**Background**

Chip packaging plants cut 300 mm wafers that are held on tape in flat steel film frames. The frames travel between tape mounter, dicing saw and die bonder. The plants need an open carrying cassette for thirteen frames that a person carries and a machine's elevator steps through. We expect to sell 1,000 a year, at a middle price.

**Goals**

- Hold thirteen SEMI G74 frames: 400 mm across the rounds, 380 mm over the flats, 1.5 mm thick. A full load weighs 5.6 kg.
- Support each frame over at least 4 mm on both sides, with at most 2.5 mm of total side play.
- Keep the frames in at a 3 g jolt, mouth down or on the back, with at most 4 mm of fore-and-aft play. The closure stays on the cassette, opens with one gloved finger at 10 N or less, and locks itself when let go.
- When open, leave the frames' path free.
- Let a person lift it with two gloved hands. The lifting parts bear three times the loaded weight without set.
- Stack when full, and show plainly when one is put on back to front.
- Shield the top wafer from dust and fingers, but leave it visible.

**Constraints**

- Stowed size: at most 430 mm deep and 210 mm high. Empty mass: at most 5 kg.
- The elevator takes two seating edges, 390 mm over their outsides and flat within 0.2 mm. Nothing may stand outside them when stowed.
- Frame undersides lie 32 mm above the seat and then every 10 mm, within 0.2 mm.
- The elevator's locating block meets a cross-member centred 157 mm behind the mouth.
- Clean-room air, rinsing in deionised water, drying at 60 °C. Nothing touches the wafers; no grease, no rust.
- The maker is a precision machine shop that works in lots of 50. It has no budget for large moulds and assembles by hand.

---

## What the frames do when the cassette is dropped or tipped

I measure x back from the mouth and z up from the seat.

The frames weigh 55 N together. The cassette itself comes to 4.15 kg, so the lift case is 3 × (5.6 + 4.15) × 9.81 = 287 N. I take 290 N, or 145 N for each hand.

A frame is round between its flats, so anything that stops it near the sides is hit at a slant and the force grows. At 3 g:

- On its back: 3 × 27.5 / 0.443 = 186 N on each rear stop, mostly pushing the side walls apart.
- Mouth down: 3 × 27.5 / 0.618 = 133 N on each front stop.

## Two walls and an open middle

The 390 mm over the seating edges and the 380 mm frame leave 5 mm a side for side play and wall. I give 1 mm to play and 4 mm to wall, so the groove roots are 382 mm apart. The open choices are these:

| Choice | Taken | Rejected, and why |
|---|---|---|
| Frame support | Grooves 8 mm deep, milled in 12 mm plates | 10 mm plates: with the same 4 mm wall, a frame pushed to one side keeps 5 − 1 − 0.5 = 3.5 mm, under the 4 mm asked. Separate rails on thin sheet: 26 heights to set within 0.2 mm |
| Front closure | A swinging wire on each side | Hinged door: it sweeps some 366 mm of room ahead of the mouth, and parked on a side wall it stands outside the 390 mm. Loose rod: comes off the cassette |
| Lifting | Two folding handles on top | Fixed upright handles of the same reach: top at 175.5 + 56.5 = 232 mm, over the 210 mm limit. Side handles: outside the 390 mm |

Two bottom bars and a top bridge tie the plates together. The front bar is centred at x 157 for the locating block. The body is 386 mm deep: front and rear stops both act on the frames' round shoulders, so neither needs length beyond the 380 mm frame.

## Slots that steer a frame in

Each slot but the top one is 7 mm high. Over the first 20 mm its floor and ceiling flare by 1.3 mm each, so the mouth is 9.6 mm high and the ribs end almost in points. A 7 mm bevel steers sideways. The top slot is only 5 mm high, because the front stop's spring sits in a bore that ends 0.8 mm above it.

The rear stops are L-shaped bars let in across the ribs. Each lip reaches forward to the frames' shoulders and sets their depth, while its screws stay in the solid land between two outer pockets. A plain bar on that screw line would have to be 26 mm thick instead of 12. The lip bends under 167 N at 22 mm: 3,700 / (130 × 3.5² / 6) = 14 MPa. It also pries the foot up against its two M3 screws, 5 mm from the foot's edge: 3,700 / 5 / 2 = 370 N each, of the 5.03 × 210 = 1,060 N that even grade A2-50 bears without set.

## A wire that locks itself

Each front stop is a tall C of 3 mm spring wire whose ends turn in the plate's nose. Parked, it lies flush in a channel in the outer face. A finger presses the top arm down 2.2 mm, which frees the lower arm from a groove 2 mm deep. The wire then swings 308° round the nose and inward, until the lower arm meets a lug. Let go, a spring lifts it into a second groove.

Shut, the arm lies 48° inward. The frames' push then passes 2.9 mm to the shutting side of the pivot, so they drive the wire further shut. The spring can't lift a wire that frames lean on, so the upright stands clear and leaves a frame 2.1 mm of travel.

I estimate 590 to 760 MPa in the wire at 3 g. The C opens by 2.1 to 4.9 mm, depending on friction. A cap over the upper leg stops that end after 2 mm, so the lower arm may sink by 4.9 − 2 = 2.9 mm. Its middle is then at z 4.6, and the lug reaches down to z 3. A 2.5 mm wire is half as stiff, (2.5/3)⁴ = 0.48, so at low friction it would open by about 10 mm and drop past the lug.

The cap belongs to a keeper, screwed to each nose in the corner that the wire never crosses. Without it, a pull of about 15 N straight up on the top arm would draw the upper leg out of its hole, in which it stands 7.5 mm deep. A hand that lifts there by mistake could then let frames slide out onto someone's feet. The cap lies 2 mm above the wire, whichever way that points, so 5.5 mm of the leg stays in. If someone lifts the full cassette by both wires, each cap takes 48 N: 48 × 10.5 / 4 = 126 MPa, about half of what 6061-T6 bears without set. The cap's top is at z 184, 1 mm under the lug of the next cassette in a stack.

## Handles that fold out of the stack

The handles lie sunk in the bridge, with their tops below the plates' edges. Each turns on two 4 mm pins, held by the bridge's wall on one side and a rib on the other. Upright, there is 42 mm for the fingers between the grip's hollows and the bridge. The 82 mm between the legs must be tried with gloves; if it pinches, handles and bridge must widen. Round heels clear the floor throughout, so they never pry on the pins.

The bridge is weakest where its ribs are cut away for the grips: 145 N × 32 mm = 4,640 N·mm on about 3,090 mm⁴, or 17 MPa. The grip, taken as a beam between the legs, sees 145 × 91 / 4 = 3,300 N·mm on 120 mm³, or 27 MPa. Each pin sees 72.5 × 12.5 × 5 / 17.5 = 259 N·mm on 6.3 mm³, or 41 MPa. The bridge's four M4 screws carry 73 N each.

Three windows in the bridge's floor, 160 mm long, show the top wafer through the cover. A closed floor would hide a strip 106 mm wide across its middle, or 31,100 of its 70,700 mm². The windows give back 12,600 mm², so 26% stays hidden instead of 44%. Beside them only walls and ribs carry the bridge's load: 4,640 × 7 / 4,800 = 7 MPa.

Four pins in the top edges enter seats under the next cassette. They stand at x 155 and 320, which isn't symmetrical. A cassette put on back to front rides 4 mm up on two pins only, and tips.

## Making a thousand a year

| Piece | Count | Material | Process and what it asks |
|---|---|---|---|
| Side plates | 1 + 1 | Aluminium 6063-T6 | Milled from one extruded profile; grooves run right through, pockets have round corners |
| Bridge | 1 | Aluminium 6063-T6 | Extruded, milled, drilled; one section along its length, windows with round corners |
| Bottom bar | 2 | Aluminium 6063-T6 | Sawn flat, slotted; equal lengths |
| Rear stop | 2 | Aluminium 6063-T6 | Sawn from an L profile; lip edge milled to its place from the foot |
| Handle | 2 | Aluminium 6061-T6 | Milled from flat bar; both hinge holes in line |
| Wire keeper | 2 | Aluminium 6061-T6 | Milled from flat bar, from above and below; one shape for both sides |
| Back plate | 1 | Aluminium 5052-H32 | Laser-cut and folded; corners notched for the bends |
| Cover | 1 | Acrylic | Laser-cut; one thickness, no holes |
| Wire stop | 2 | Stainless spring steel 301 | Wire former; four equal bends in one plane |
| Stop spring | 2 | Stainless spring steel 301 | Coiled |

All aluminium is anodised black. Dowel pins, screws and clinched standoffs are bought in stainless. The cover's set screws have nylon tips, so they don't mark the acrylic.

The clear cover slides in from behind, under the bridge. Its tongue reaches 28 mm ahead of the wafer. The back plate is a guard and stands 0.7 mm clear of the frames, but only 0.15 mm from one 0.5 mm smaller across the rounds. Its screws' 0.2 mm play can use that up, so it must move back.

## Putting it together square

1. Press the stacking pins into the plates and screw on the rear stops.
2. Lay the handles in the bridge and press in the hinge pins. Clinch the standoffs into the back plate.
3. Join bars, bridge and back plate to the right plate, then add the left.
4. Tighten the M4 screws in a fixture on a surface plate, with gauge frames in the top and bottom slots. This sets flatness and slot height together.
5. Slide in the cover and nip it with its four screws.
6. Drop in the springs. Put each wire's lower leg in from below, then spring the upper leg into its hole. Screw a keeper over it; to change a wire, take the keeper off first.

## Check against the brief

| Target | Verdict |
|---|---|
| Thirteen frames; 4 mm support, 2.5 mm side play | Met: 5.5 mm at worst, 2 mm |
| Undersides at 32 mm, then every 10 mm, within 0.2 | Drawn so; to be tested with gauge frames |
| Seat 390 mm wide, flat within 0.2 | Width met; flatness to be tested |
| Cross-member at 157 mm | Met: front bar centred there |
| Fore-and-aft play up to 4 mm | Met: 2.1 mm; about 3.1 for a frame 0.5 mm smaller across the rounds |
| Held at 3 g | Rear stops met by calculation: lip 14 of 170 MPa, screws 370 N each; side walls' spread to be worked out; wires to be tested |
| Opens at 10 N or less, locks itself, stays on | About 3 N by estimate; force and locking to be tested. Let go between its grooves, a wire stays loose: missed there, until a spring also turns it shut. Stays on: a keeper caps each upper leg |
| Free path when open | Met: wires park outside, 1 mm beyond the slots |
| Three times the loaded weight | Met by calculation: bridge 17 of 170 MPa, grip 27 of 240 MPa, pins 41 of 205 MPa |
| 430 deep, 210 high, nothing outside 390 | Met: 386, and 186 with pins; handles stowed within 390. Missed by the wires: flush at best, they can lean out 0.1 × 43.2 / 26.5 = 0.16 mm, so grooves and channels must lie further in |
| 5 kg empty | Met: 4.15 kg |
| Stacks; wrong way shows | Met: pins 4 mm high in seats 4.5 mm deep; back to front, it rides 4 mm up |
| Top wafer shielded and visible | Met: shielded by the cover; about three quarters of the wafer is in sight, its middle through the bridge's windows |
| Rinsing, 60 °C | Cover grows 0.7 mm more than the body and has 2 mm; coating, drainage and the nylon tips' grip to be tested |
| No wafer contact, no grease, no rust | Met: only frame rims are touched; no grease; stainless or anodised metal. Particles from sliding frames and wires to be counted |
| Middle price | Not costed: lots of 50 and the extrusion dies to be priced before release; no moulds needed |

These weak spots remain:

- The wires' hold at 3 g counts on their legs binding in close holes. This stays open: if they give too far in the test, wire or lug must grow.
- The bridge's ends, walls and ribs still hide about a quarter of the top wafer.
- A wire needs 40 mm beside the cassette while it swings.
- Only 1 mm of wall is left between the wire channel and the slots.
- A handle left swung outward stands about 11 mm outside the wall, so it must be folded by hand until a stop is added that ends its swing upright.
- The 12 mm plates and full cover take up much of the mass.
- The acrylic is an antistatic grade and must be kept from solvents.

design.py (build123d, millimetres) builds the pieces and their assembly, and ends with product, the parts list, where each made piece names the folder of its shop programs. Its other words: bodies: what moves as one, the first standing still; joins: how the copies of a body hold; joints: a tree, each at 0 in the pose drawn; after: joints that move first; holds_by: the pair that keeps a setting, or hand, or load; flexible: thin and springy; stops: copies that meet at the end of a range; springs: their two ends; order: each copy with the way it comes from, and how far; show: about six seconds of the product at work; comes_out: pulls right out; prop: only held or worked on; carries: the load of its use; yearly: how many are made in a year; spec: the ratings, loads, sizes and flows of such a product; turn: leaves its place by turning.

FILE: design.py
"""Cassette for thirteen 300 mm film frames. x runs from the mouth to the back; left is +y."""
from math import asin, atan2, degrees, hypot, radians, sqrt, tan

from build123d import *


DEPTH, WIDTH, HEIGHT = 386, 390, 182

# Side plates
PLATE_T = 12
SPAN = WIDTH - 2 * PLATE_T
NOSE_L, NOSE_LOW, NOSE_TOP = 85, 7, 172
LUG_FROM, LUG_TO, LUG_LOW, LUG_T = 45, 50, 3, 4  # under the nose: it ends the swing of the wire stop
PLATE_OUTLINE = [(0, NOSE_LOW), (LUG_FROM, NOSE_LOW), (LUG_FROM, LUG_LOW), (LUG_TO, LUG_LOW), (LUG_TO, NOSE_LOW),
                 (NOSE_L, NOSE_LOW), (NOSE_L, 0), (DEPTH, 0), (DEPTH, HEIGHT), (NOSE_L, HEIGHT), (NOSE_L, NOSE_TOP), (0, NOSE_TOP)]
LEAD_IN, REAR_BEVEL = 7, 3
SLOTS, PITCH, FIRST_SLOT = 13, 10, 32
SLOT_W, TOP_SLOT_W, SLOT_DEPTH, RIB_CHAMFER = 7, 5, 8, 0.5  # roots 382 apart: slots for the 300 mm film frame (SEMI G74)
FLARE, FLARE_L = 1.3, 20  # floor and ceiling of each slot open toward the mouth, so that the ribs end in points
SLOT_FLOORS = [FIRST_SLOT + i * PITCH for i in range(SLOTS)]
SLOT_WIDTHS = [SLOT_W] * (SLOTS - 1) + [TOP_SLOT_W]
COVER_GROOVE_Z, COVER_GROOVE_W, COVER_GROOVE_DEPTH = 162.5, 5.5, 5
COVER_SEAT_DEPTH, COVER_SEAT_R = 8, 2  # behind the nose the groove is deeper; the cover slides in up to that step
BAR_GROOVE_W, BAR_GROOVE_DEPTH = 8.2, 2
POCKETS = [(10, 70), (100, 300), (320, 376)]
POCKET_LOW, POCKET_TOP, POCKET_R, POCKET_DEPTH = 30, 161, 6, 2
CHANNEL_W, CHANNEL_DEPTH = 5.5, 3

# Stacking pins, and the seats under each plate that take those of the cassette below
PINS_X, PIN_AT = (155, 320), 5  # PIN_AT: from the plate's inner face
PIN_D, PIN_L, PIN_PROUD = 5, 12, 4
PIN_HOLE_D, PIN_HOLE_DEPTH = 4.98, 9  # reamed for a press fit
PIN_SEAT_D, RECESS_W, RECESS_H = 6, 2.5, 4.5  # the recess between the seats takes no pin: a cassette stacks one way round only

# Screw holes: clearance, counterbore, its depth
M4_SEAT, M3_SEAT = (4.5, 8, 4.5), (3.4, 6.5, 2.2)
M4_TAPPED, M3_TAPPED = (4, 3.3, 12, 15), (3, 2.5, 7.5, 9.5)  # thread, core, depth of each
SMALL_SCREWS_Z = [SLOT_FLOORS[i] + SLOT_W / 2 for i in (1, -2)]  # in the middle of a groove

# Bottom bars
BARS_X, BAR_Z, BAR_W, BAR_T = (157, 371), 18.5, 25, 8
BAR_L = SPAN + 2 * BAR_GROOVE_DEPTH
BAR_SCREW_PITCH = 13
BAR_SLOT_W, BAR_SLOT_FROM, BAR_SLOT_TO = 8, 20, 160

# Cover: it lies in its grooves, and four set screws in the top edges nip it there, outside the wafers' room
COVER_T, COVER_W = 4, 380
TONGUE_X, TONGUE_ROOT_W, TONGUE_ANGLE, TONGUE_R, TONGUE_ROOT_R = 16, 290, 30, 20, 5
COVER_SCREWS_X, COVER_SCREW_AT, COVER_SCREW_D = (95, 378), 5, 5  # COVER_SCREW_AT: from the plate's inner face
COVER_SCREW_L, COVER_SCREW_PITCH, TIP_D, TIP_OUT, TIP_IN = 10, 0.8, 2.4, 1.2, 1.1

# Bridge
BRIDGE_X, BRIDGE_Z = 192, 167
BRIDGE_W, BRIDGE_H, BRIDGE_WALL = 106, 14, 2.5
BRIDGE_FLOOR = 3
VIEW_L, VIEW_R, VIEW_LEDGE = 160, 4, 1  # windows in the floor, over the top wafer; a ledge stays beside walls and ribs
RIB_PITCH, RIB_W, RIB_GAP_FROM, RIB_GAP_TO = 58, 8, 88, 118
BRIDGE_SCREW_Z = BRIDGE_Z + BRIDGE_H / 2

# Handles
HANDLE_W, HANDLE_T, HANDLE_LEG, HANDLE_R = 100, 10, 9, 10
HANDLE_REACH, HEEL = 56.5, HANDLE_T / 2  # from the hinge to the grip's back, and to the legs' ends
HEEL_GAP = 0.5  # between heel and floor
GRIP_W, GRIP_CORNER_R = 8.5, 5
FINGERS, FINGER_PITCH, FINGER_R, CREST_R = 4, 21, 14, 6
HINGE_Y, HINGE_Z = 151, BRIDGE_Z + BRIDGE_FLOOR + HEEL_GAP + HANDLE_T / 2
HINGE_PIN_D, HINGE_PIN_L, HINGE_BORE = 4, 26, 4.2
HINGE_HOLE_D = 3.98  # reamed in line through the wall and blind into the rib, where the pin bottoms
DROOP = degrees(asin(HEEL_GAP / HANDLE_REACH))  # folded, the grip lies on the floor
EDGE_Y, EDGE_Z = SPAN / 2 - HINGE_Y, HEIGHT - HINGE_Z  # swung right over, the legs lie on this edge of the side plate
SWUNG_OVER = DROOP + 180 - degrees(atan2(EDGE_Z, EDGE_Y) + asin(HANDLE_T / 2 / hypot(EDGE_Y, EDGE_Z)))

# Rear stops, let in across the ribs: the frames' shoulders meet their lips, which sets the frames' depth
STOP_X, STOP_W, STOP_T, STOP_L, STOP_R = 310, 10, 12, 130, 3
LIP_REACH, LIP_T = 29, 3.5  # the lip reaches forward from the screws, over the ribs
STOP_Z = sum(SMALL_SCREWS_Z) / 2
STOP_SEAT_W, STOP_SEAT_R = STOP_W + 0.3, 4
STOP_SEAT_L = STOP_L + 2 * STOP_SEAT_R

# Back plate: a guard that stands clear of the frames
BACK_H, BACK_Z, BACK_SCREW_X, BACK_NOTCH = 150, 87, 380, 7
SIDE_FLANGE_LOW, SIDE_FLANGE_TOP = 29, 155.5
BACK_T, BACK_BEND_R, SIDE_FLANGE, END_FLANGE = 1.2, 1.2, 12, 10
WINDOW_W, WINDOW_H, WINDOW_R = 95, 130, 6
STANDOFF_D, STANDOFF_L = 4.2, 10  # clinched in the side flanges, they bear on the grooves' roots
BACK_PLAY = 0.2  # at each standoff, for the folds' tolerance; the flanges spring out as the screws seat
BACK_W = SPAN + 2 * (SLOT_DEPTH - BACK_PLAY - STANDOFF_L + BACK_T)

# Wire stops: a spring under the upper end lifts the lower arm into a detent groove.
# The legs lie deep and close in reamed holes: when frames bow the upright, they bind there and keep the C from opening.
WIRE_D, WIRE_R, WIRE_ARM = 3, 4, 43.2  # shut, the upright clears the largest frame
WIRE_LOW, WIRE_TOP = 7.5, 178.5
PIVOT_X, PIVOT_AT = 38.5, 7.5  # PIVOT_AT: from the plate's inner face
PIVOT_Y = SPAN / 2 + PIVOT_AT
UPPER_LEG, LOWER_LEG, PIVOT_D, PIVOT_CHAMFER, LOWER_PIVOT_TOP = 14, 18, 3.1, 0.2, 27
SPRING_D, SPRING_WIRE, SPRING_L, SPRING_BORE = 2.4, 0.3, 6.7, 2.6
WIRE_FREED, WIRE_PUSH = 2.2, 2.6  # the push at which a wire is swung, and that at which its upper end lands
PIVOT_STEP_Z = WIRE_TOP - UPPER_LEG - WIRE_PUSH  # it lands on this step over the spring's bore, before its bend can wedge in the hole
SPRING_Z = WIRE_TOP - UPPER_LEG - SPRING_L
DETENT_W, DETENT_ROOF, DETENT_OPEN_X = 3.2, WIRE_LOW + WIRE_D / 2, 65
BEND_ROOM_D, BEND_ROOM_TOP = 7.4, WIRE_LOW + WIRE_R

# Wire keepers: each stands on the nose where its wire never swings, and its cap keeps the upper leg in the hole
KEEPER_FROM, KEEPER_TO, KEEPER_W, KEEPER_AT = 49, 67, 6, 3  # KEEPER_AT: from the plate's inner face
KEEPER_FOOT, KEEPER_POST, KEEPER_SCREWS_X = 2.5, 3, (55.5, 63.5)
CAP_FROM, CAP_W, CAP_T, CAP_R, CAP_GAP = 34, 16, 2, 3, 2  # CAP_GAP: above the wire
CAP_Z = WIRE_TOP + WIRE_D / 2 + CAP_GAP - NOSE_TOP  # from the foot

# Film frame for 300 mm wafers (SEMI G74), at home against the round edges of both lips
FRAME_D, FRAME_BORE, FRAME_FLATS, FRAME_T = 400, 350, 380, 1.5
NOTCH_X, NOTCH_Y, NOTCH_ANGLE, NOTCH_R = 170, 86, 30, 1.6
LIP_X, LIP_Y = STOP_X - LIP_REACH + STOP_R, SPAN / 2 + SLOT_DEPTH - STOP_T + STOP_R
FRAME_X, FRAME_Z = LIP_X - sqrt((FRAME_D / 2 + STOP_R) ** 2 - LIP_Y ** 2), SLOT_FLOORS[9]

# A wire's arm: parked in the channel, and shut (just past dead centre: frames press it on against the lug)
PARKED = degrees(asin((PLATE_T - CHANNEL_DEPTH + WIRE_D / 2 - PIVOT_AT) / WIRE_ARM))
SHUT = 48
SWING = 360 - PARKED - SHUT

# Screws in a side plate, as (x, z)
BAR_SCREWS = [(x + s * BAR_SCREW_PITCH / 2, BAR_Z) for x in BARS_X for s in (-1, 1)]
BRIDGE_SCREWS = [(BRIDGE_X + s * RIB_PITCH / 2, BRIDGE_SCREW_Z) for s in (-1, 1)]
STOP_SCREWS = [(STOP_X, z) for z in SMALL_SCREWS_Z]
BACK_SCREWS = [(BACK_SCREW_X, z) for z in SMALL_SCREWS_Z]

ON_FLOOR = (Align.CENTER, Align.CENTER, Align.MIN)
HANGING = (Align.CENTER, Align.CENTER, Align.MAX)


def tapped_hole(thread, core, thread_depth, core_depth):
    """A blind tapped hole, from z = 0 down."""
    with BuildPart() as hole:
        Cylinder(thread / 2, thread_depth, align=HANGING)
        Cylinder(core / 2, core_depth, align=HANGING)
    return hole.part


def make_side_plate_right():
    """Lies on its inner face: x from the mouth, y is the height, z the thickness."""
    with BuildPart() as plate:
        with BuildSketch():
            Polygon(*PLATE_OUTLINE, align=None)
        extrude(amount=PLATE_T)
        for end, bevel in ((0, LEAD_IN), (-1, REAR_BEVEL)):
            chamfer(plate.edges().filter_by(Axis.Y).group_by(Axis.Z)[0].sort_by(Axis.X)[end], bevel)
        with Locations((LUG_FROM, NOSE_LOW, LUG_T)):
            Box(LUG_TO - LUG_FROM, NOSE_LOW, PLATE_T, align=(Align.MIN, Align.MAX, Align.MIN), mode=Mode.SUBTRACT)

        # Grooves for the frames, flared at the mouth
        with BuildSketch():
            for z, wide in zip(SLOT_FLOORS, SLOT_WIDTHS):
                Polygon((0, z - FLARE), (FLARE_L, z), (DEPTH, z), (DEPTH, z + wide), (FLARE_L, z + wide), (0, z + wide + FLARE), align=None)
        extrude(amount=SLOT_DEPTH, mode=Mode.SUBTRACT)
        lips = plate.edges().group_by(Axis.Z)[0].filter_by(Axis.Y, reverse=True)
        chamfer(lips.filter_by_position(Axis.Y, FIRST_SLOT - FLARE, SLOT_FLOORS[-1] + PITCH), RIB_CHAMFER)

        # Grooves for cover and bars
        with BuildSketch(Plane.YZ):
            with Locations((COVER_GROOVE_Z, 0)):
                Rectangle(COVER_GROOVE_W, COVER_GROOVE_DEPTH, align=Align.MIN)
            with Locations((BAR_Z, 0)):
                Rectangle(BAR_GROOVE_W, BAR_GROOVE_DEPTH, align=(Align.CENTER, Align.MIN))
        extrude(amount=DEPTH, mode=Mode.SUBTRACT)
        with BuildSketch():
            with Locations((NOSE_L - COVER_SEAT_R, COVER_GROOVE_Z)):
                RectangleRounded(DEPTH, COVER_GROOVE_W, COVER_SEAT_R, align=Align.MIN)
        extrude(amount=COVER_SEAT_DEPTH, mode=Mode.SUBTRACT)

        # Seat of the rear stop
        with BuildSketch():
            with Locations((STOP_X, STOP_Z)):
                RectangleRounded(STOP_SEAT_W, STOP_SEAT_L, STOP_SEAT_R)
        extrude(amount=SLOT_DEPTH, mode=Mode.SUBTRACT)

        # Outer face: pockets, wire channel, screw seats
        with BuildSketch(Plane.XY.offset(PLATE_T)):
            for start, end in POCKETS:
                with Locations((start, POCKET_LOW)):
                    RectangleRounded(end - start, POCKET_TOP - POCKET_LOW, POCKET_R, align=Align.MIN)
        extrude(amount=-POCKET_DEPTH, mode=Mode.SUBTRACT)
        with Locations((NOSE_L, 0, PLATE_T)):
            Box(CHANNEL_W, HEIGHT, CHANNEL_DEPTH, align=(Align.MAX, Align.MIN, Align.MAX), mode=Mode.SUBTRACT)
        for places, (hole, bore, deep) in ((BAR_SCREWS + BRIDGE_SCREWS, M4_SEAT), (STOP_SCREWS + BACK_SCREWS, M3_SEAT)):
            with Locations([(x, z, PLATE_T) for x, z in places]):
                CounterBoreHole(hole / 2, bore / 2, deep, PLATE_T)

        # Top edge: stacking pins, threads for the cover and keeper screws, upper pivot
        with BuildSketch(Plane.XZ.offset(-HEIGHT)):
            with Locations([(x, PIN_AT) for x in PINS_X]):
                Circle(PIN_HOLE_D / 2)
        extrude(amount=PIN_HOLE_DEPTH, mode=Mode.SUBTRACT)
        with BuildSketch(Plane.XZ.offset(-HEIGHT)):
            with Locations([(x, COVER_SCREW_AT) for x in COVER_SCREWS_X]):
                Circle(COVER_SCREW_D / 2)
        extrude(amount=HEIGHT - COVER_GROOVE_Z - COVER_GROOVE_W, mode=Mode.SUBTRACT)
        with BuildSketch(Plane.XZ.offset(-NOSE_TOP)):
            with Locations([(x, KEEPER_AT) for x in KEEPER_SCREWS_X]):
                Circle(M3_TAPPED[0] / 2)
        extrude(amount=NOSE_TOP - COVER_GROOVE_Z - COVER_GROOVE_W, mode=Mode.SUBTRACT)
        with Locations(Plane((PIVOT_X, NOSE_TOP, PIVOT_AT), z_dir=(0, 1, 0))):
            CounterSinkHole(PIVOT_D / 2, PIVOT_D / 2 + PIVOT_CHAMFER, NOSE_TOP - PIVOT_STEP_Z, 90)
            Hole(SPRING_BORE / 2, NOSE_TOP - SPRING_Z)

        # Bottom edge: recess and pin seats, lower pivot, detent grooves for parked and shut
        with BuildSketch(Plane.XZ):
            with Locations((PINS_X[0], 0)):
                Rectangle(PINS_X[1] - PINS_X[0], RECESS_W, align=Align.MIN)
            with Locations([(x, 0) for x in PINS_X]):
                SlotCenterToCenter(2 * PIN_AT, PIN_SEAT_D, rotation=90)
        extrude(amount=-RECESS_H, mode=Mode.SUBTRACT)
        with Locations(Plane.XZ * Pos(PIVOT_X, PIVOT_AT)):
            Cylinder(PIVOT_D / 2, LOWER_PIVOT_TOP, align=HANGING, mode=Mode.SUBTRACT)
            Cylinder(BEND_ROOM_D / 2, BEND_ROOM_TOP, align=HANGING, mode=Mode.SUBTRACT)
        with BuildSketch(Plane.XZ):
            with Locations((PIVOT_X, PIVOT_AT)):
                for angle in (PARKED, -SHUT):
                    with Locations(Rot(Z=angle)):
                        SlotCenterPoint((WIRE_ARM / 2, 0), (WIRE_ARM, 0), DETENT_W)
            with Locations((NOSE_L, PLATE_T)):
                RectangleRounded(NOSE_L - DETENT_OPEN_X, CHANNEL_DEPTH * 2, WIRE_D / 2, align=(Align.MAX, Align.CENTER))
        extrude(amount=-DETENT_ROOF, mode=Mode.SUBTRACT)
    return plate.part


def make_side_plate_left():
    return mirror(make_side_plate_right(), Plane.XY)


def bridge_section():
    """Corners of the extruded section, as (x, z)."""
    # The die rounds them to R0.4
    wall, rib = BRIDGE_W / 2 - BRIDGE_WALL, (RIB_PITCH - RIB_W) / 2
    half = [(BRIDGE_W / 2, 0), (BRIDGE_W / 2, BRIDGE_H), (wall, BRIDGE_H), (wall, BRIDGE_FLOOR),
            (rib + RIB_W, BRIDGE_FLOOR), (rib + RIB_W, BRIDGE_H), (rib, BRIDGE_H), (rib, BRIDGE_FLOOR)]
    return half + [(-x, z) for x, z in reversed(half)]


def make_bridge():
    with BuildPart() as bridge:
        with BuildSketch(Plane.XZ):
            Polygon(*bridge_section(), align=None)
        extrude(amount=SPAN / 2, both=True)
        # The ribs are cut away for the grips
        with Locations((0, 0, BRIDGE_FLOOR)), GridLocations(RIB_PITCH, RIB_GAP_FROM + RIB_GAP_TO, 2, 2):
            Box(RIB_W, RIB_GAP_TO - RIB_GAP_FROM, BRIDGE_H, align=ON_FLOOR, mode=Mode.SUBTRACT)
        # Windows in the floor, between the ribs and beside them
        wall, rib = BRIDGE_W / 2 - BRIDGE_WALL, (RIB_PITCH + RIB_W) / 2
        with BuildSketch():
            RectangleRounded(RIB_PITCH - RIB_W - 2 * VIEW_LEDGE, VIEW_L, VIEW_R)
            with GridLocations(wall + rib, 0, 2, 1):
                RectangleRounded(wall - rib - 2 * VIEW_LEDGE, VIEW_L, VIEW_R)
        extrude(amount=BRIDGE_FLOOR, mode=Mode.SUBTRACT)
        for s in (-1, 1):
            with Locations([Plane((x - BRIDGE_X, s * SPAN / 2, z - BRIDGE_Z), z_dir=(0, s, 0)) for x, z in BRIDGE_SCREWS]):
                add(tapped_hole(*M4_TAPPED), mode=Mode.SUBTRACT)
            with Locations([Plane((s * BRIDGE_W / 2, y, HINGE_Z - BRIDGE_Z), z_dir=(s, 0, 0)) for y in (-HINGE_Y, HINGE_Y)]):
                Cylinder(HINGE_HOLE_D / 2, HINGE_PIN_L, align=HANGING, mode=Mode.SUBTRACT)
    return bridge.part


def handle_outline():
    with BuildSketch() as outline:
        with Locations((0, HANDLE_REACH)):
            Rectangle(HANDLE_W, GRIP_W + FINGER_R / 2, align=(Align.CENTER, Align.MAX))
        with Locations((0, HANDLE_REACH - GRIP_W - FINGER_R)), GridLocations(FINGER_PITCH, 0, FINGERS, 1):
            Circle(FINGER_R, mode=Mode.SUBTRACT)
        with Locations((0, -HEEL)), GridLocations(HANDLE_W - HANDLE_LEG, 0, 2, 1):
            Rectangle(HANDLE_LEG, HEEL + HANDLE_REACH, align=(Align.CENTER, Align.MIN))
        _, crests, corners, back = [[tuple(v) for v in row] for row in outline.vertices().group_by(Axis.Y)]
        for places, radius in ((corners, GRIP_CORNER_R), (crests, CREST_R), (back, HANDLE_R)):
            fillet([outline.vertices().sort_by_distance(place)[0] for place in places], radius)
    return outline.sketch


def make_handle():
    """Lies flat, the hinge along x through the origin, the grip toward +y."""
    with BuildPart() as handle:
        extrude(handle_outline(), HANDLE_T / 2, both=True)
        # The heels are round, so that nothing pries on the pins
        with BuildSketch(Plane.YZ):
            Rectangle(HEEL, HANDLE_T, align=(Align.MAX, Align.CENTER))
            Circle(HEEL, mode=Mode.SUBTRACT)
        extrude(amount=HANDLE_W / 2, both=True, mode=Mode.SUBTRACT)
        with Locations(Plane.YZ):
            Hole(HINGE_BORE / 2)
    return handle.part


def make_bottom_bar():
    with BuildPart() as bar:
        with BuildSketch():
            Rectangle(BAR_W, BAR_L)
            with GridLocations(0, BAR_SLOT_FROM + BAR_SLOT_TO, 1, 2):
                SlotOverall(BAR_SLOT_TO - BAR_SLOT_FROM, BAR_SLOT_W, rotation=90, mode=Mode.SUBTRACT)
        extrude(amount=BAR_T / 2, both=True)
        with Locations([Plane((x * BAR_SCREW_PITCH / 2, s * BAR_L / 2, 0), z_dir=(0, s, 0)) for x in (-1, 1) for s in (-1, 1)]):
            add(tapped_hole(*M4_TAPPED), mode=Mode.SUBTRACT)
    return bar.part


def stop_section():
    """Corners of the extruded section, as (x, z)."""
    under = STOP_T - LIP_T
    return [(STOP_W / 2, 0), (STOP_W / 2, STOP_T), (-LIP_REACH, STOP_T), (-LIP_REACH, under), (-STOP_W / 2, under), (-STOP_W / 2, 0)]


def make_rear_stop():
    """Lies on its seat, its length along y, the lip toward -x."""
    with BuildPart() as stop:
        with BuildSketch(Plane.XZ):
            Polygon(*stop_section(), align=None)
        extrude(amount=STOP_L / 2, both=True)
        fillet(stop.edges().filter_by(Axis.Y).group_by(Axis.Z)[-1], STOP_R)
        with Locations([Plane((0, z - STOP_Z, 0), z_dir=(0, 0, -1)) for z in SMALL_SCREWS_Z]):
            add(tapped_hole(*M3_TAPPED), mode=Mode.SUBTRACT)
    return stop.part


def make_back_plate():
    """A shallow tray that lies on its back: x across the cassette, y is the height."""
    with BuildPart() as back:
        for plane, across, along, flange in (
                (Plane.XZ.offset(BACK_Z - SIDE_FLANGE_TOP), BACK_W, SIDE_FLANGE_TOP - SIDE_FLANGE_LOW, SIDE_FLANGE),
                (Plane.YZ.offset(BACK_NOTCH - BACK_W / 2), BACK_H, BACK_W - 2 * BACK_NOTCH, END_FLANGE)):
            with BuildSketch(plane) as channel:
                Rectangle(across, flange, align=(Align.CENTER, Align.MIN))
                fillet(channel.vertices().group_by(Axis.Y)[0], BACK_BEND_R + BACK_T)
                with Locations((0, BACK_T)):
                    RectangleRounded(across - 2 * BACK_T, 2 * flange, BACK_BEND_R, align=(Align.CENTER, Align.MIN), mode=Mode.SUBTRACT)
            extrude(amount=along)
        with BuildSketch():
            RectangleRounded(WINDOW_W, WINDOW_H, WINDOW_R)
        extrude(amount=BACK_T, mode=Mode.SUBTRACT)
        with Locations([Plane((0, z - BACK_Z, DEPTH - x), z_dir=(1, 0, 0)) for x, z in BACK_SCREWS]):
            Hole(STANDOFF_D / 2)
    return back.part


def make_cover():
    tip = TONGUE_ROOT_W / 2 - (NOSE_L - TONGUE_X) * tan(radians(TONGUE_ANGLE))
    half = [(TONGUE_X, tip), (NOSE_L, TONGUE_ROOT_W / 2), (NOSE_L, COVER_W / 2), (DEPTH, COVER_W / 2)]
    with BuildPart() as cover:
        with BuildSketch() as outline:
            Polygon(*[(x, -y) for x, y in half], *reversed(half), align=None)
            fillet(outline.vertices().group_by(Axis.X)[1].sort_by(Axis.Y)[1:3], TONGUE_ROOT_R)
            fillet(outline.vertices().group_by(Axis.X)[0], TONGUE_R)
        extrude(amount=COVER_T)
    return cover.part


def make_wire_stop():
    """Its ends lie on the z axis, its arms point to +x."""
    with BuildPart() as wire:
        with BuildLine(Plane.XZ):
            FilletPolyline((0, WIRE_LOW + LOWER_LEG), (0, WIRE_LOW), (WIRE_ARM, WIRE_LOW),
                           (WIRE_ARM, WIRE_TOP), (0, WIRE_TOP), (0, WIRE_TOP - UPPER_LEG), radius=WIRE_R)
        with BuildSketch(Plane.XY.offset(WIRE_LOW + LOWER_LEG)):
            Circle(WIRE_D / 2)
        sweep()
    return wire.part


def make_stop_spring():
    with BuildPart() as spring:
        Cylinder(SPRING_D / 2, SPRING_L, align=ON_FLOOR)
        Hole(SPRING_D / 2 - SPRING_WIRE)
    return spring.part


def make_wire_keeper():
    """Stands on its foot: x from the mouth, the cap toward -x."""
    with BuildPart() as keeper:
        with Locations((KEEPER_FROM, 0, 0)):
            Box(KEEPER_TO - KEEPER_FROM, KEEPER_W, KEEPER_FOOT, align=(Align.MIN, Align.CENTER, Align.MIN))
            Box(KEEPER_POST, KEEPER_W, CAP_Z, align=(Align.MIN, Align.CENTER, Align.MIN))
        with Locations((CAP_FROM, 0, CAP_Z)):
            Box(KEEPER_FROM + KEEPER_POST - CAP_FROM, CAP_W, CAP_T, align=(Align.MIN, Align.CENTER, Align.MIN))
        fillet(keeper.edges().filter_by(Axis.Z).group_by(Axis.X)[0], CAP_R)
        with Locations([(x, 0, 0) for x in KEEPER_SCREWS_X]):
            Hole(M3_SEAT[0] / 2)
    return keeper.part


def make_film_frame():
    deep = FRAME_FLATS / 2 - NOTCH_X
    flare = deep * tan(radians(NOTCH_ANGLE))
    with BuildPart() as frame:
        with BuildSketch() as ring:
            Circle(FRAME_D / 2)
            Rectangle(FRAME_FLATS, FRAME_FLATS, mode=Mode.INTERSECT)
            Circle(FRAME_BORE / 2, mode=Mode.SUBTRACT)
            with Locations((-NOTCH_X, -NOTCH_Y)):  # vee notch
                Polygon((0, 0), (-deep, flare), (-deep, -flare), align=None, mode=Mode.SUBTRACT)
            with Locations((-NOTCH_X, NOTCH_Y)):  # open notch
                Polygon((0, 0), (0, 2 * deep), (-deep, 2 * deep), (-deep, -flare), align=None, mode=Mode.SUBTRACT)
            fillet([ring.vertices().sort_by_distance((-NOTCH_X, y, 0))[0] for y in (-NOTCH_Y, NOTCH_Y)], NOTCH_R)
        extrude(amount=FRAME_T)
    return frame.part


def make_screw(d, length, head_d, head_h, key, rounding):
    """A socket screw; the head bears on z = 0."""
    with BuildPart() as screw:
        Cylinder(head_d / 2, head_h, align=ON_FLOOR)
        fillet(screw.edges().sort_by(Axis.Z)[-1], rounding)
        Cylinder(d / 2, length, align=HANGING)
        with BuildSketch(Plane.XY.offset(head_h)):
            RegularPolygon(key / 2, 6, major_radius=False)
        extrude(amount=-0.6 * head_h, mode=Mode.SUBTRACT)
    return screw.part


def make_dowel(d, length):
    """Dowel pin, ISO 2338."""
    with BuildPart() as pin:
        Cylinder(d / 2, length, align=ON_FLOOR)
        chamfer(pin.edges().filter_by(GeomType.CIRCLE), d / 10)
    return pin.part


def make_standoff():
    """Self-clinching standoff, M3, tapped through."""
    # Its hexagon head, sunk flush in the sheet, is left out
    with BuildPart() as standoff:
        Cylinder(STANDOFF_D / 2, STANDOFF_L, align=ON_FLOOR)
        Hole(3 / 2)
    return standoff.part


def make_cover_screw():
    """Set screw M5 with a nylon tip, whose end lies on z = 0."""
    with BuildPart() as screw:
        with Locations((0, 0, TIP_OUT)):
            Cylinder(COVER_SCREW_D / 2, COVER_SCREW_L - TIP_OUT, align=ON_FLOOR)
            chamfer(screw.edges().filter_by(GeomType.CIRCLE), 0.5)
            Cylinder(TIP_D / 2, TIP_IN, align=ON_FLOOR, mode=Mode.SUBTRACT)
        with BuildSketch(Plane.XY.offset(COVER_SCREW_L)):
            RegularPolygon(2.5 / 2, 6, major_radius=False)
        extrude(amount=-3, mode=Mode.SUBTRACT)
    return screw.part


def make_cover_screw_tip():
    with BuildPart() as tip:
        Cylinder(TIP_D / 2, TIP_OUT + TIP_IN, align=ON_FLOOR)
    return tip.part


def in_plates(places, deep):
    """Places of fasteners that lie so deep under the outer faces: those on the right, then those on the left."""
    return [Location((x, s * (WIDTH / 2 - deep), z), (-90 * s, 0, 0)) for s in (-1, 1) for x, z in places]


if __name__ == "__main__":
    bar, stop, handle, wire, spring = make_bottom_bar(), make_rear_stop(), make_handle(), make_wire_stop(), make_stop_spring()
    pin, hinge_pin, standoff = make_dowel(PIN_D, PIN_L), make_dowel(HINGE_PIN_D, HINGE_PIN_L), make_standoff()
    body_screw, small_screw = make_screw(4, 16, 7, 4, 3, 0.4), make_screw(3, 8, 5.5, 2, 2, 0.3)
    cover_screw, tip, keeper = make_cover_screw(), make_cover_screw_tip(), make_wire_keeper()
    on_cover = [Location((x, s * (SPAN / 2 + COVER_SCREW_AT), COVER_GROOVE_Z + COVER_T)) for s in (-1, 1) for x in COVER_SCREWS_X]
    assembly = Compound(children=[
        Location((0, -SPAN / 2, 0), (90, 0, 0)) * make_side_plate_right(),  # Side plate right-1
        Location((0, SPAN / 2, 0), (90, 0, 0)) * make_side_plate_left(),  # Side plate left-1
        Location((BRIDGE_X, 0, BRIDGE_Z)) * make_bridge(),  # Bridge-1
        *[Location((x, 0, BAR_Z)) * bar for x in BARS_X],  # Bottom bar
        *[Location((STOP_X, s * (SPAN / 2 + SLOT_DEPTH), STOP_Z), (90 * s, 0, 0)) * stop for s in (-1, 1)],  # Rear stop
        Location((DEPTH, 0, BACK_Z), (90, -90, 0)) * make_back_plate(),  # Back plate-1
        Location((0, 0, COVER_GROOVE_Z)) * make_cover(),  # Cover-1
        Location((BRIDGE_X, -HINGE_Y, HINGE_Z), (-DROOP, 0, 0)) * handle,  # Handle-1
        Location((BRIDGE_X, HINGE_Y, HINGE_Z), (DROOP, 0, 180)) * handle,  # Handle-2
        *[Location((BRIDGE_X + s * BRIDGE_W / 2, y, HINGE_Z), (0, -90 * s, 0)) * hinge_pin for s in (-1, 1) for y in (-HINGE_Y, HINGE_Y)],  # Hinge pin
        *[Location((PIVOT_X, s * PIVOT_Y, 0), (0, 0, s * PARKED)) * wire for s in (-1, 1)],  # Wire stop
        *[Location((PIVOT_X, s * PIVOT_Y, SPRING_Z)) * spring for s in (-1, 1)],  # Stop spring
        *[Location((0, s * (SPAN / 2 + KEEPER_AT), NOSE_TOP)) * keeper for s in (-1, 1)],  # Wire keeper
        *[Location((x, s * (SPAN / 2 + KEEPER_AT), NOSE_TOP + KEEPER_FOOT)) * small_screw for s in (-1, 1) for x in KEEPER_SCREWS_X],  # Keeper screw
        *[Location((x, s * (SPAN / 2 + PIN_AT), HEIGHT + PIN_PROUD - PIN_L)) * pin for s in (-1, 1) for x in PINS_X],  # Stacking pin
        *[place * body_screw for place in in_plates(BAR_SCREWS + BRIDGE_SCREWS, M4_SEAT[2])],  # Body screw
        *[place * small_screw for place in in_plates(STOP_SCREWS, M3_SEAT[2])],  # Stop screw
        *[place * small_screw for place in in_plates(BACK_SCREWS, M3_SEAT[2])],  # Back screw
        *[place * standoff for place in in_plates(BACK_SCREWS, PLATE_T - SLOT_DEPTH + BACK_PLAY + STANDOFF_L)],  # Standoff
        *[place * cover_screw for place in on_cover],  # Cover screw
        *[place * tip for place in on_cover],  # Cover screw tip
        Location((FRAME_X, 0, FRAME_Z)) * make_film_frame(),  # Film frame-1
    ])


def copies(name, first, last):
    return [f"{name}-{n}" for n in range(first, last + 1)]


def anodised(folder, material="aluminium 6063-T6"):
    return {"folder": folder, "material": material, "finish": "black anodised aluminium"}


HANDS = [(1, "right", -1), (2, "left", 1)]  # copy number, name, side of y
UP, DOWN, FRONT, REAR, RIGHT, LEFT = [0, 0, 1], [0, 0, -1], [-1, 0, 0], [1, 0, 0], [0, -1, 0], [0, 1, 0]
STAINLESS = {"material": "stainless steel 304", "finish": "stainless steel"}
SPRING_STEEL = {"material": "stainless spring steel 301", "finish": "stainless steel"}
SET_SCREW = "set screw with nylon tip M5 x 10, socket 2.5, A2"
SMALL_SCREW = {"bought": "low head socket screw DIN 7984 M3x8 A2", **STAINLESS,
               "threads": [{"male": True, "d": 3, "pitch": 0.5, "from": [0, 0, 0], "to": [0, 0, -8]}]}

product = {
    "name": "12-inch wafer frame cassette, 13 slots",
    "yearly": 1000,
    "pieces": {
        "Side plate right": anodised("side_plate_right"),
        "Side plate left": anodised("side_plate_left"),
        "Bridge": anodised("bridge"),
        "Bottom bar": anodised("bottom_bar"),
        "Rear stop": anodised("rear_stop"),
        "Handle": anodised("handle", "aluminium 6061-T6"),
        "Back plate": anodised("back_plate", "aluminium 5052-H32"),
        "Cover": {"folder": "cover", "material": "acrylic", "finish": "clear"},  # antistatic grade
        "Wire stop": {"folder": "wire_stop", **SPRING_STEEL, "flexible": True},
        "Stop spring": {"folder": "stop_spring", **SPRING_STEEL},
        "Wire keeper": anodised("wire_keeper", "aluminium 6061-T6"),
        "Film frame": {"bought": "film frame 300, SEMI G74", "material": "stainless steel 420", "finish": "stainless steel", "prop": True},
        "Stacking pin": {"bought": "ISO2338 5x12", **STAINLESS},
        "Hinge pin": {"bought": "ISO2338 4x26", **STAINLESS, "finish": "blackened steel"},
        "Standoff": {"bought": "STANDOFF M3x10", **STAINLESS},
        "Body screw": {"bought": "ISO4762 M4x16", **STAINLESS},
        "Stop screw": SMALL_SCREW,
        "Keeper screw": SMALL_SCREW,
        "Back screw": SMALL_SCREW,  # seated with 0.4 N m
        "Cover screw": {"bought": SET_SCREW, **STAINLESS, "grams": 0.9, "threads": [  # nipped with 0.1 N m
            {"male": True, "d": COVER_SCREW_D, "pitch": COVER_SCREW_PITCH, "from": [0, 0, TIP_OUT], "to": [0, 0, COVER_SCREW_L]}]},
        "Cover screw tip": {"bought": SET_SCREW, "material": "PA6", "finish": "white nylon", "grams": 0.01},
    },
    "bodies": {"cassette": ["Side plate right-1"], "frame": ["Film frame-1"],
               **{f"{hand} wire": [f"Wire stop-{n}"] for n, hand, _ in HANDS},
               **{f"{hand} grip": [f"Handle-{n}"] for n, hand, _ in HANDS}},
    "joins": [*[[pin, "Side plate right-1", "press"] for pin in copies("Stacking pin", 1, 2)],
              *[[pin, "Side plate left-1", "press"] for pin in copies("Stacking pin", 3, 4)],
              *[[pin, "Bridge-1", "press"] for pin in copies("Hinge pin", 1, 4)],
              *[[standoff, "Back plate-1", "press"] for standoff in copies("Standoff", 1, 4)]],  # clinched
    "joints": [
        *[{"name": f"{hand} stop", "type": "turn-slide", "on": "cassette", "moves": f"{hand} wire",
           "at": [PIVOT_X, s * PIVOT_Y, NOSE_TOP], "axis": DOWN,
           "range": {"slide": [0, WIRE_PUSH], "turn": sorted([0, -s * SWING])}, "after": {f"{hand} stop.slide": WIRE_FREED},
           "holds_by": [f"Wire stop-{n}", f"Side plate {hand}-1"]} for n, hand, s in HANDS],
        *[{"name": f"{hand} handle", "type": "hinge", "on": "cassette", "moves": f"{hand} grip",
           "at": [BRIDGE_X, s * HINGE_Y, HINGE_Z], "axis": [-s, 0, 0], "range": [0, SWUNG_OVER], "holds_by": "hand"} for _, hand, s in HANDS],
        {"name": "draw", "type": "slide", "on": "cassette", "moves": "frame", "at": [FRAME_X, 0, FRAME_Z], "axis": FRONT,
         "range": [0, DEPTH], "comes_out": True},
    ],
    "stops": [*[{"joint": "draw", "at": 0, "between": ["Film frame-1", f"Rear stop-{n}"]} for n, _, _ in HANDS],
              *[{"joint": f"{hand} handle", "at": at, "between": [f"Handle-{n}", meets]}
                for n, hand, _ in HANDS for at, meets in ((0, "Bridge-1"), (SWUNG_OVER, f"Side plate {hand}-1"))],
              *[{"joint": f"{hand} stop.slide", "at": at, "between": [f"Wire stop-{n}", f"Side plate {hand}-1"]}
                for n, hand, _ in HANDS for at in (0, WIRE_PUSH)],
              *[{"joint": f"{hand} stop.turn", "at": at, "between": [f"Wire stop-{n}", f"Side plate {hand}-1"]}
                for n, hand, s in HANDS for at in (0, -s * SWING)]],
    "springs": [{"copy": f"Stop spring-{n}", "from": ["cassette", [PIVOT_X, s * PIVOT_Y, SPRING_Z]],
                 "to": [f"{hand} wire", [PIVOT_X, s * PIVOT_Y, SPRING_Z + SPRING_L]]} for n, hand, s in HANDS],
    "order": [
        {"put": ["Side plate right-1"]},
        {"put": copies("Stacking pin", 1, 2), "from": UP, "travel": 15},
        {"put": ["Rear stop-1"], "from": LEFT, "travel": 15},
        {"put": copies("Stop screw", 1, 2), "from": RIGHT, "travel": 15},
        {"put": copies("Bottom bar", 1, 2), "from": LEFT, "travel": 15},
        {"group": "top", "steps": [
            {"put": ["Bridge-1"]},
            {"put": copies("Handle", 1, 2), "from": UP, "travel": 20},
            {"put": copies("Hinge pin", 1, 2), "from": FRONT, "travel": 30},
            {"put": copies("Hinge pin", 3, 4), "from": REAR, "travel": 30}]},
        {"put": ["@top"], "from": LEFT, "travel": 20},
        {"put": copies("Body screw", 1, 6), "from": RIGHT, "travel": 25},
        {"group": "back", "steps": [
            {"put": ["Back plate-1"]},
            {"put": copies("Standoff", 1, 2), "from": LEFT, "travel": 15},
            {"put": copies("Standoff", 3, 4), "from": RIGHT, "travel": 15}]},
        {"put": ["@back"], "from": LEFT, "travel": 400},
        {"put": copies("Back screw", 1, 2), "from": RIGHT, "travel": 20},
        {"group": "left side", "steps": [
            {"put": ["Side plate left-1"]},
            {"put": copies("Stacking pin", 3, 4), "from": UP, "travel": 15},
            {"put": ["Rear stop-2"], "from": RIGHT, "travel": 15},
            {"put": copies("Stop screw", 3, 4), "from": LEFT, "travel": 15}]},
        {"put": ["@left side"], "from": LEFT, "travel": 20},
        # The body screws are tightened in a fixture on a surface plate, with gauge frames in the top and bottom slots
        {"put": copies("Body screw", 7, 12), "from": LEFT, "travel": 25},
        {"put": copies("Back screw", 3, 4), "from": LEFT, "travel": 20},
        {"put": ["Cover-1"], "from": REAR, "travel": 380},
        *[{"put": [f"Cover screw-{n}", f"Cover screw tip-{n}"], "from": UP, "travel": 20} for n in range(1, 5)],
        {"put": copies("Stop spring", 1, 2), "from": UP, "travel": 25},
        # A wire's lower leg goes in from below while the upper one is held aside; that is then sprung 7.5 up and into its hole
        *[{"put": [f"Wire stop-{n}"], "turn": {"at": [PIVOT_X, s * PIVOT_Y, 0], "axis": UP, "angle": 90 * s},
           "path": [[0, 0, -LOWER_LEG - 2], [0, 15 * s, 0]]} for n, _, s in HANDS],
        {"put": copies("Wire keeper", 1, 2), "from": UP, "travel": 15},
        {"put": copies("Keeper screw", 1, 4), "from": UP, "travel": 15},
        {"put": ["Film frame-1"], "from": FRONT, "travel": 400},
    ],
    "show": [
        {"move": {"draw": 250}, "seconds": 1},
        {"move": {"draw": 0}, "seconds": 1},
        {"move": {"right stop.slide": WIRE_FREED, "left stop.slide": WIRE_FREED}, "seconds": 0.4},
        {"move": {"right stop.turn": SWING, "left stop.turn": -SWING}, "seconds": 2},
        {"move": {"right stop.slide": 0, "left stop.slide": 0}, "seconds": 0.4},
        {"move": {"right handle": 90, "left handle": 90}, "seconds": 1.2},
    ],
    "carries": [{"on": ["Side plate right-1", "Side plate left-1"], "newtons": 55}],  # thirteen frames with their wafers
    "spec": {"size": [DEPTH, WIDTH, HEIGHT + PIN_PROUD], "grams": 4450, "wafer": 300, "range_c": [15, 60],  # grams: as drawn, with one frame
             "mates": [["Side plate right-1", "frame slots 300", [FRAME_X, 0, FIRST_SLOT], UP], ["Film frame-1", "film frame 300"]],
             "loads": [*[{"on": f"Handle-{n}", "newtons": 145, "way": UP} for n, _, _ in HANDS],  # three times the loaded weight
                       *[{"joint": f"{hand} handle", "newtons": 100} for _, hand, _ in HANDS],  # a hand forces it against its stop
                       # A full cassette is jolted at 3 g, on its back and mouth down; the round frames wedge on the stops
                       *[{"on": f"Rear stop-{n}", "newtons": 185, "way": [LIP_X - FRAME_X, s * LIP_Y, 0]} for n, _, s in HANDS],
                       *[{"on": f"Wire stop-{n}", "newtons": 135, "way": FRONT} for n, _, _ in HANDS]]},
}
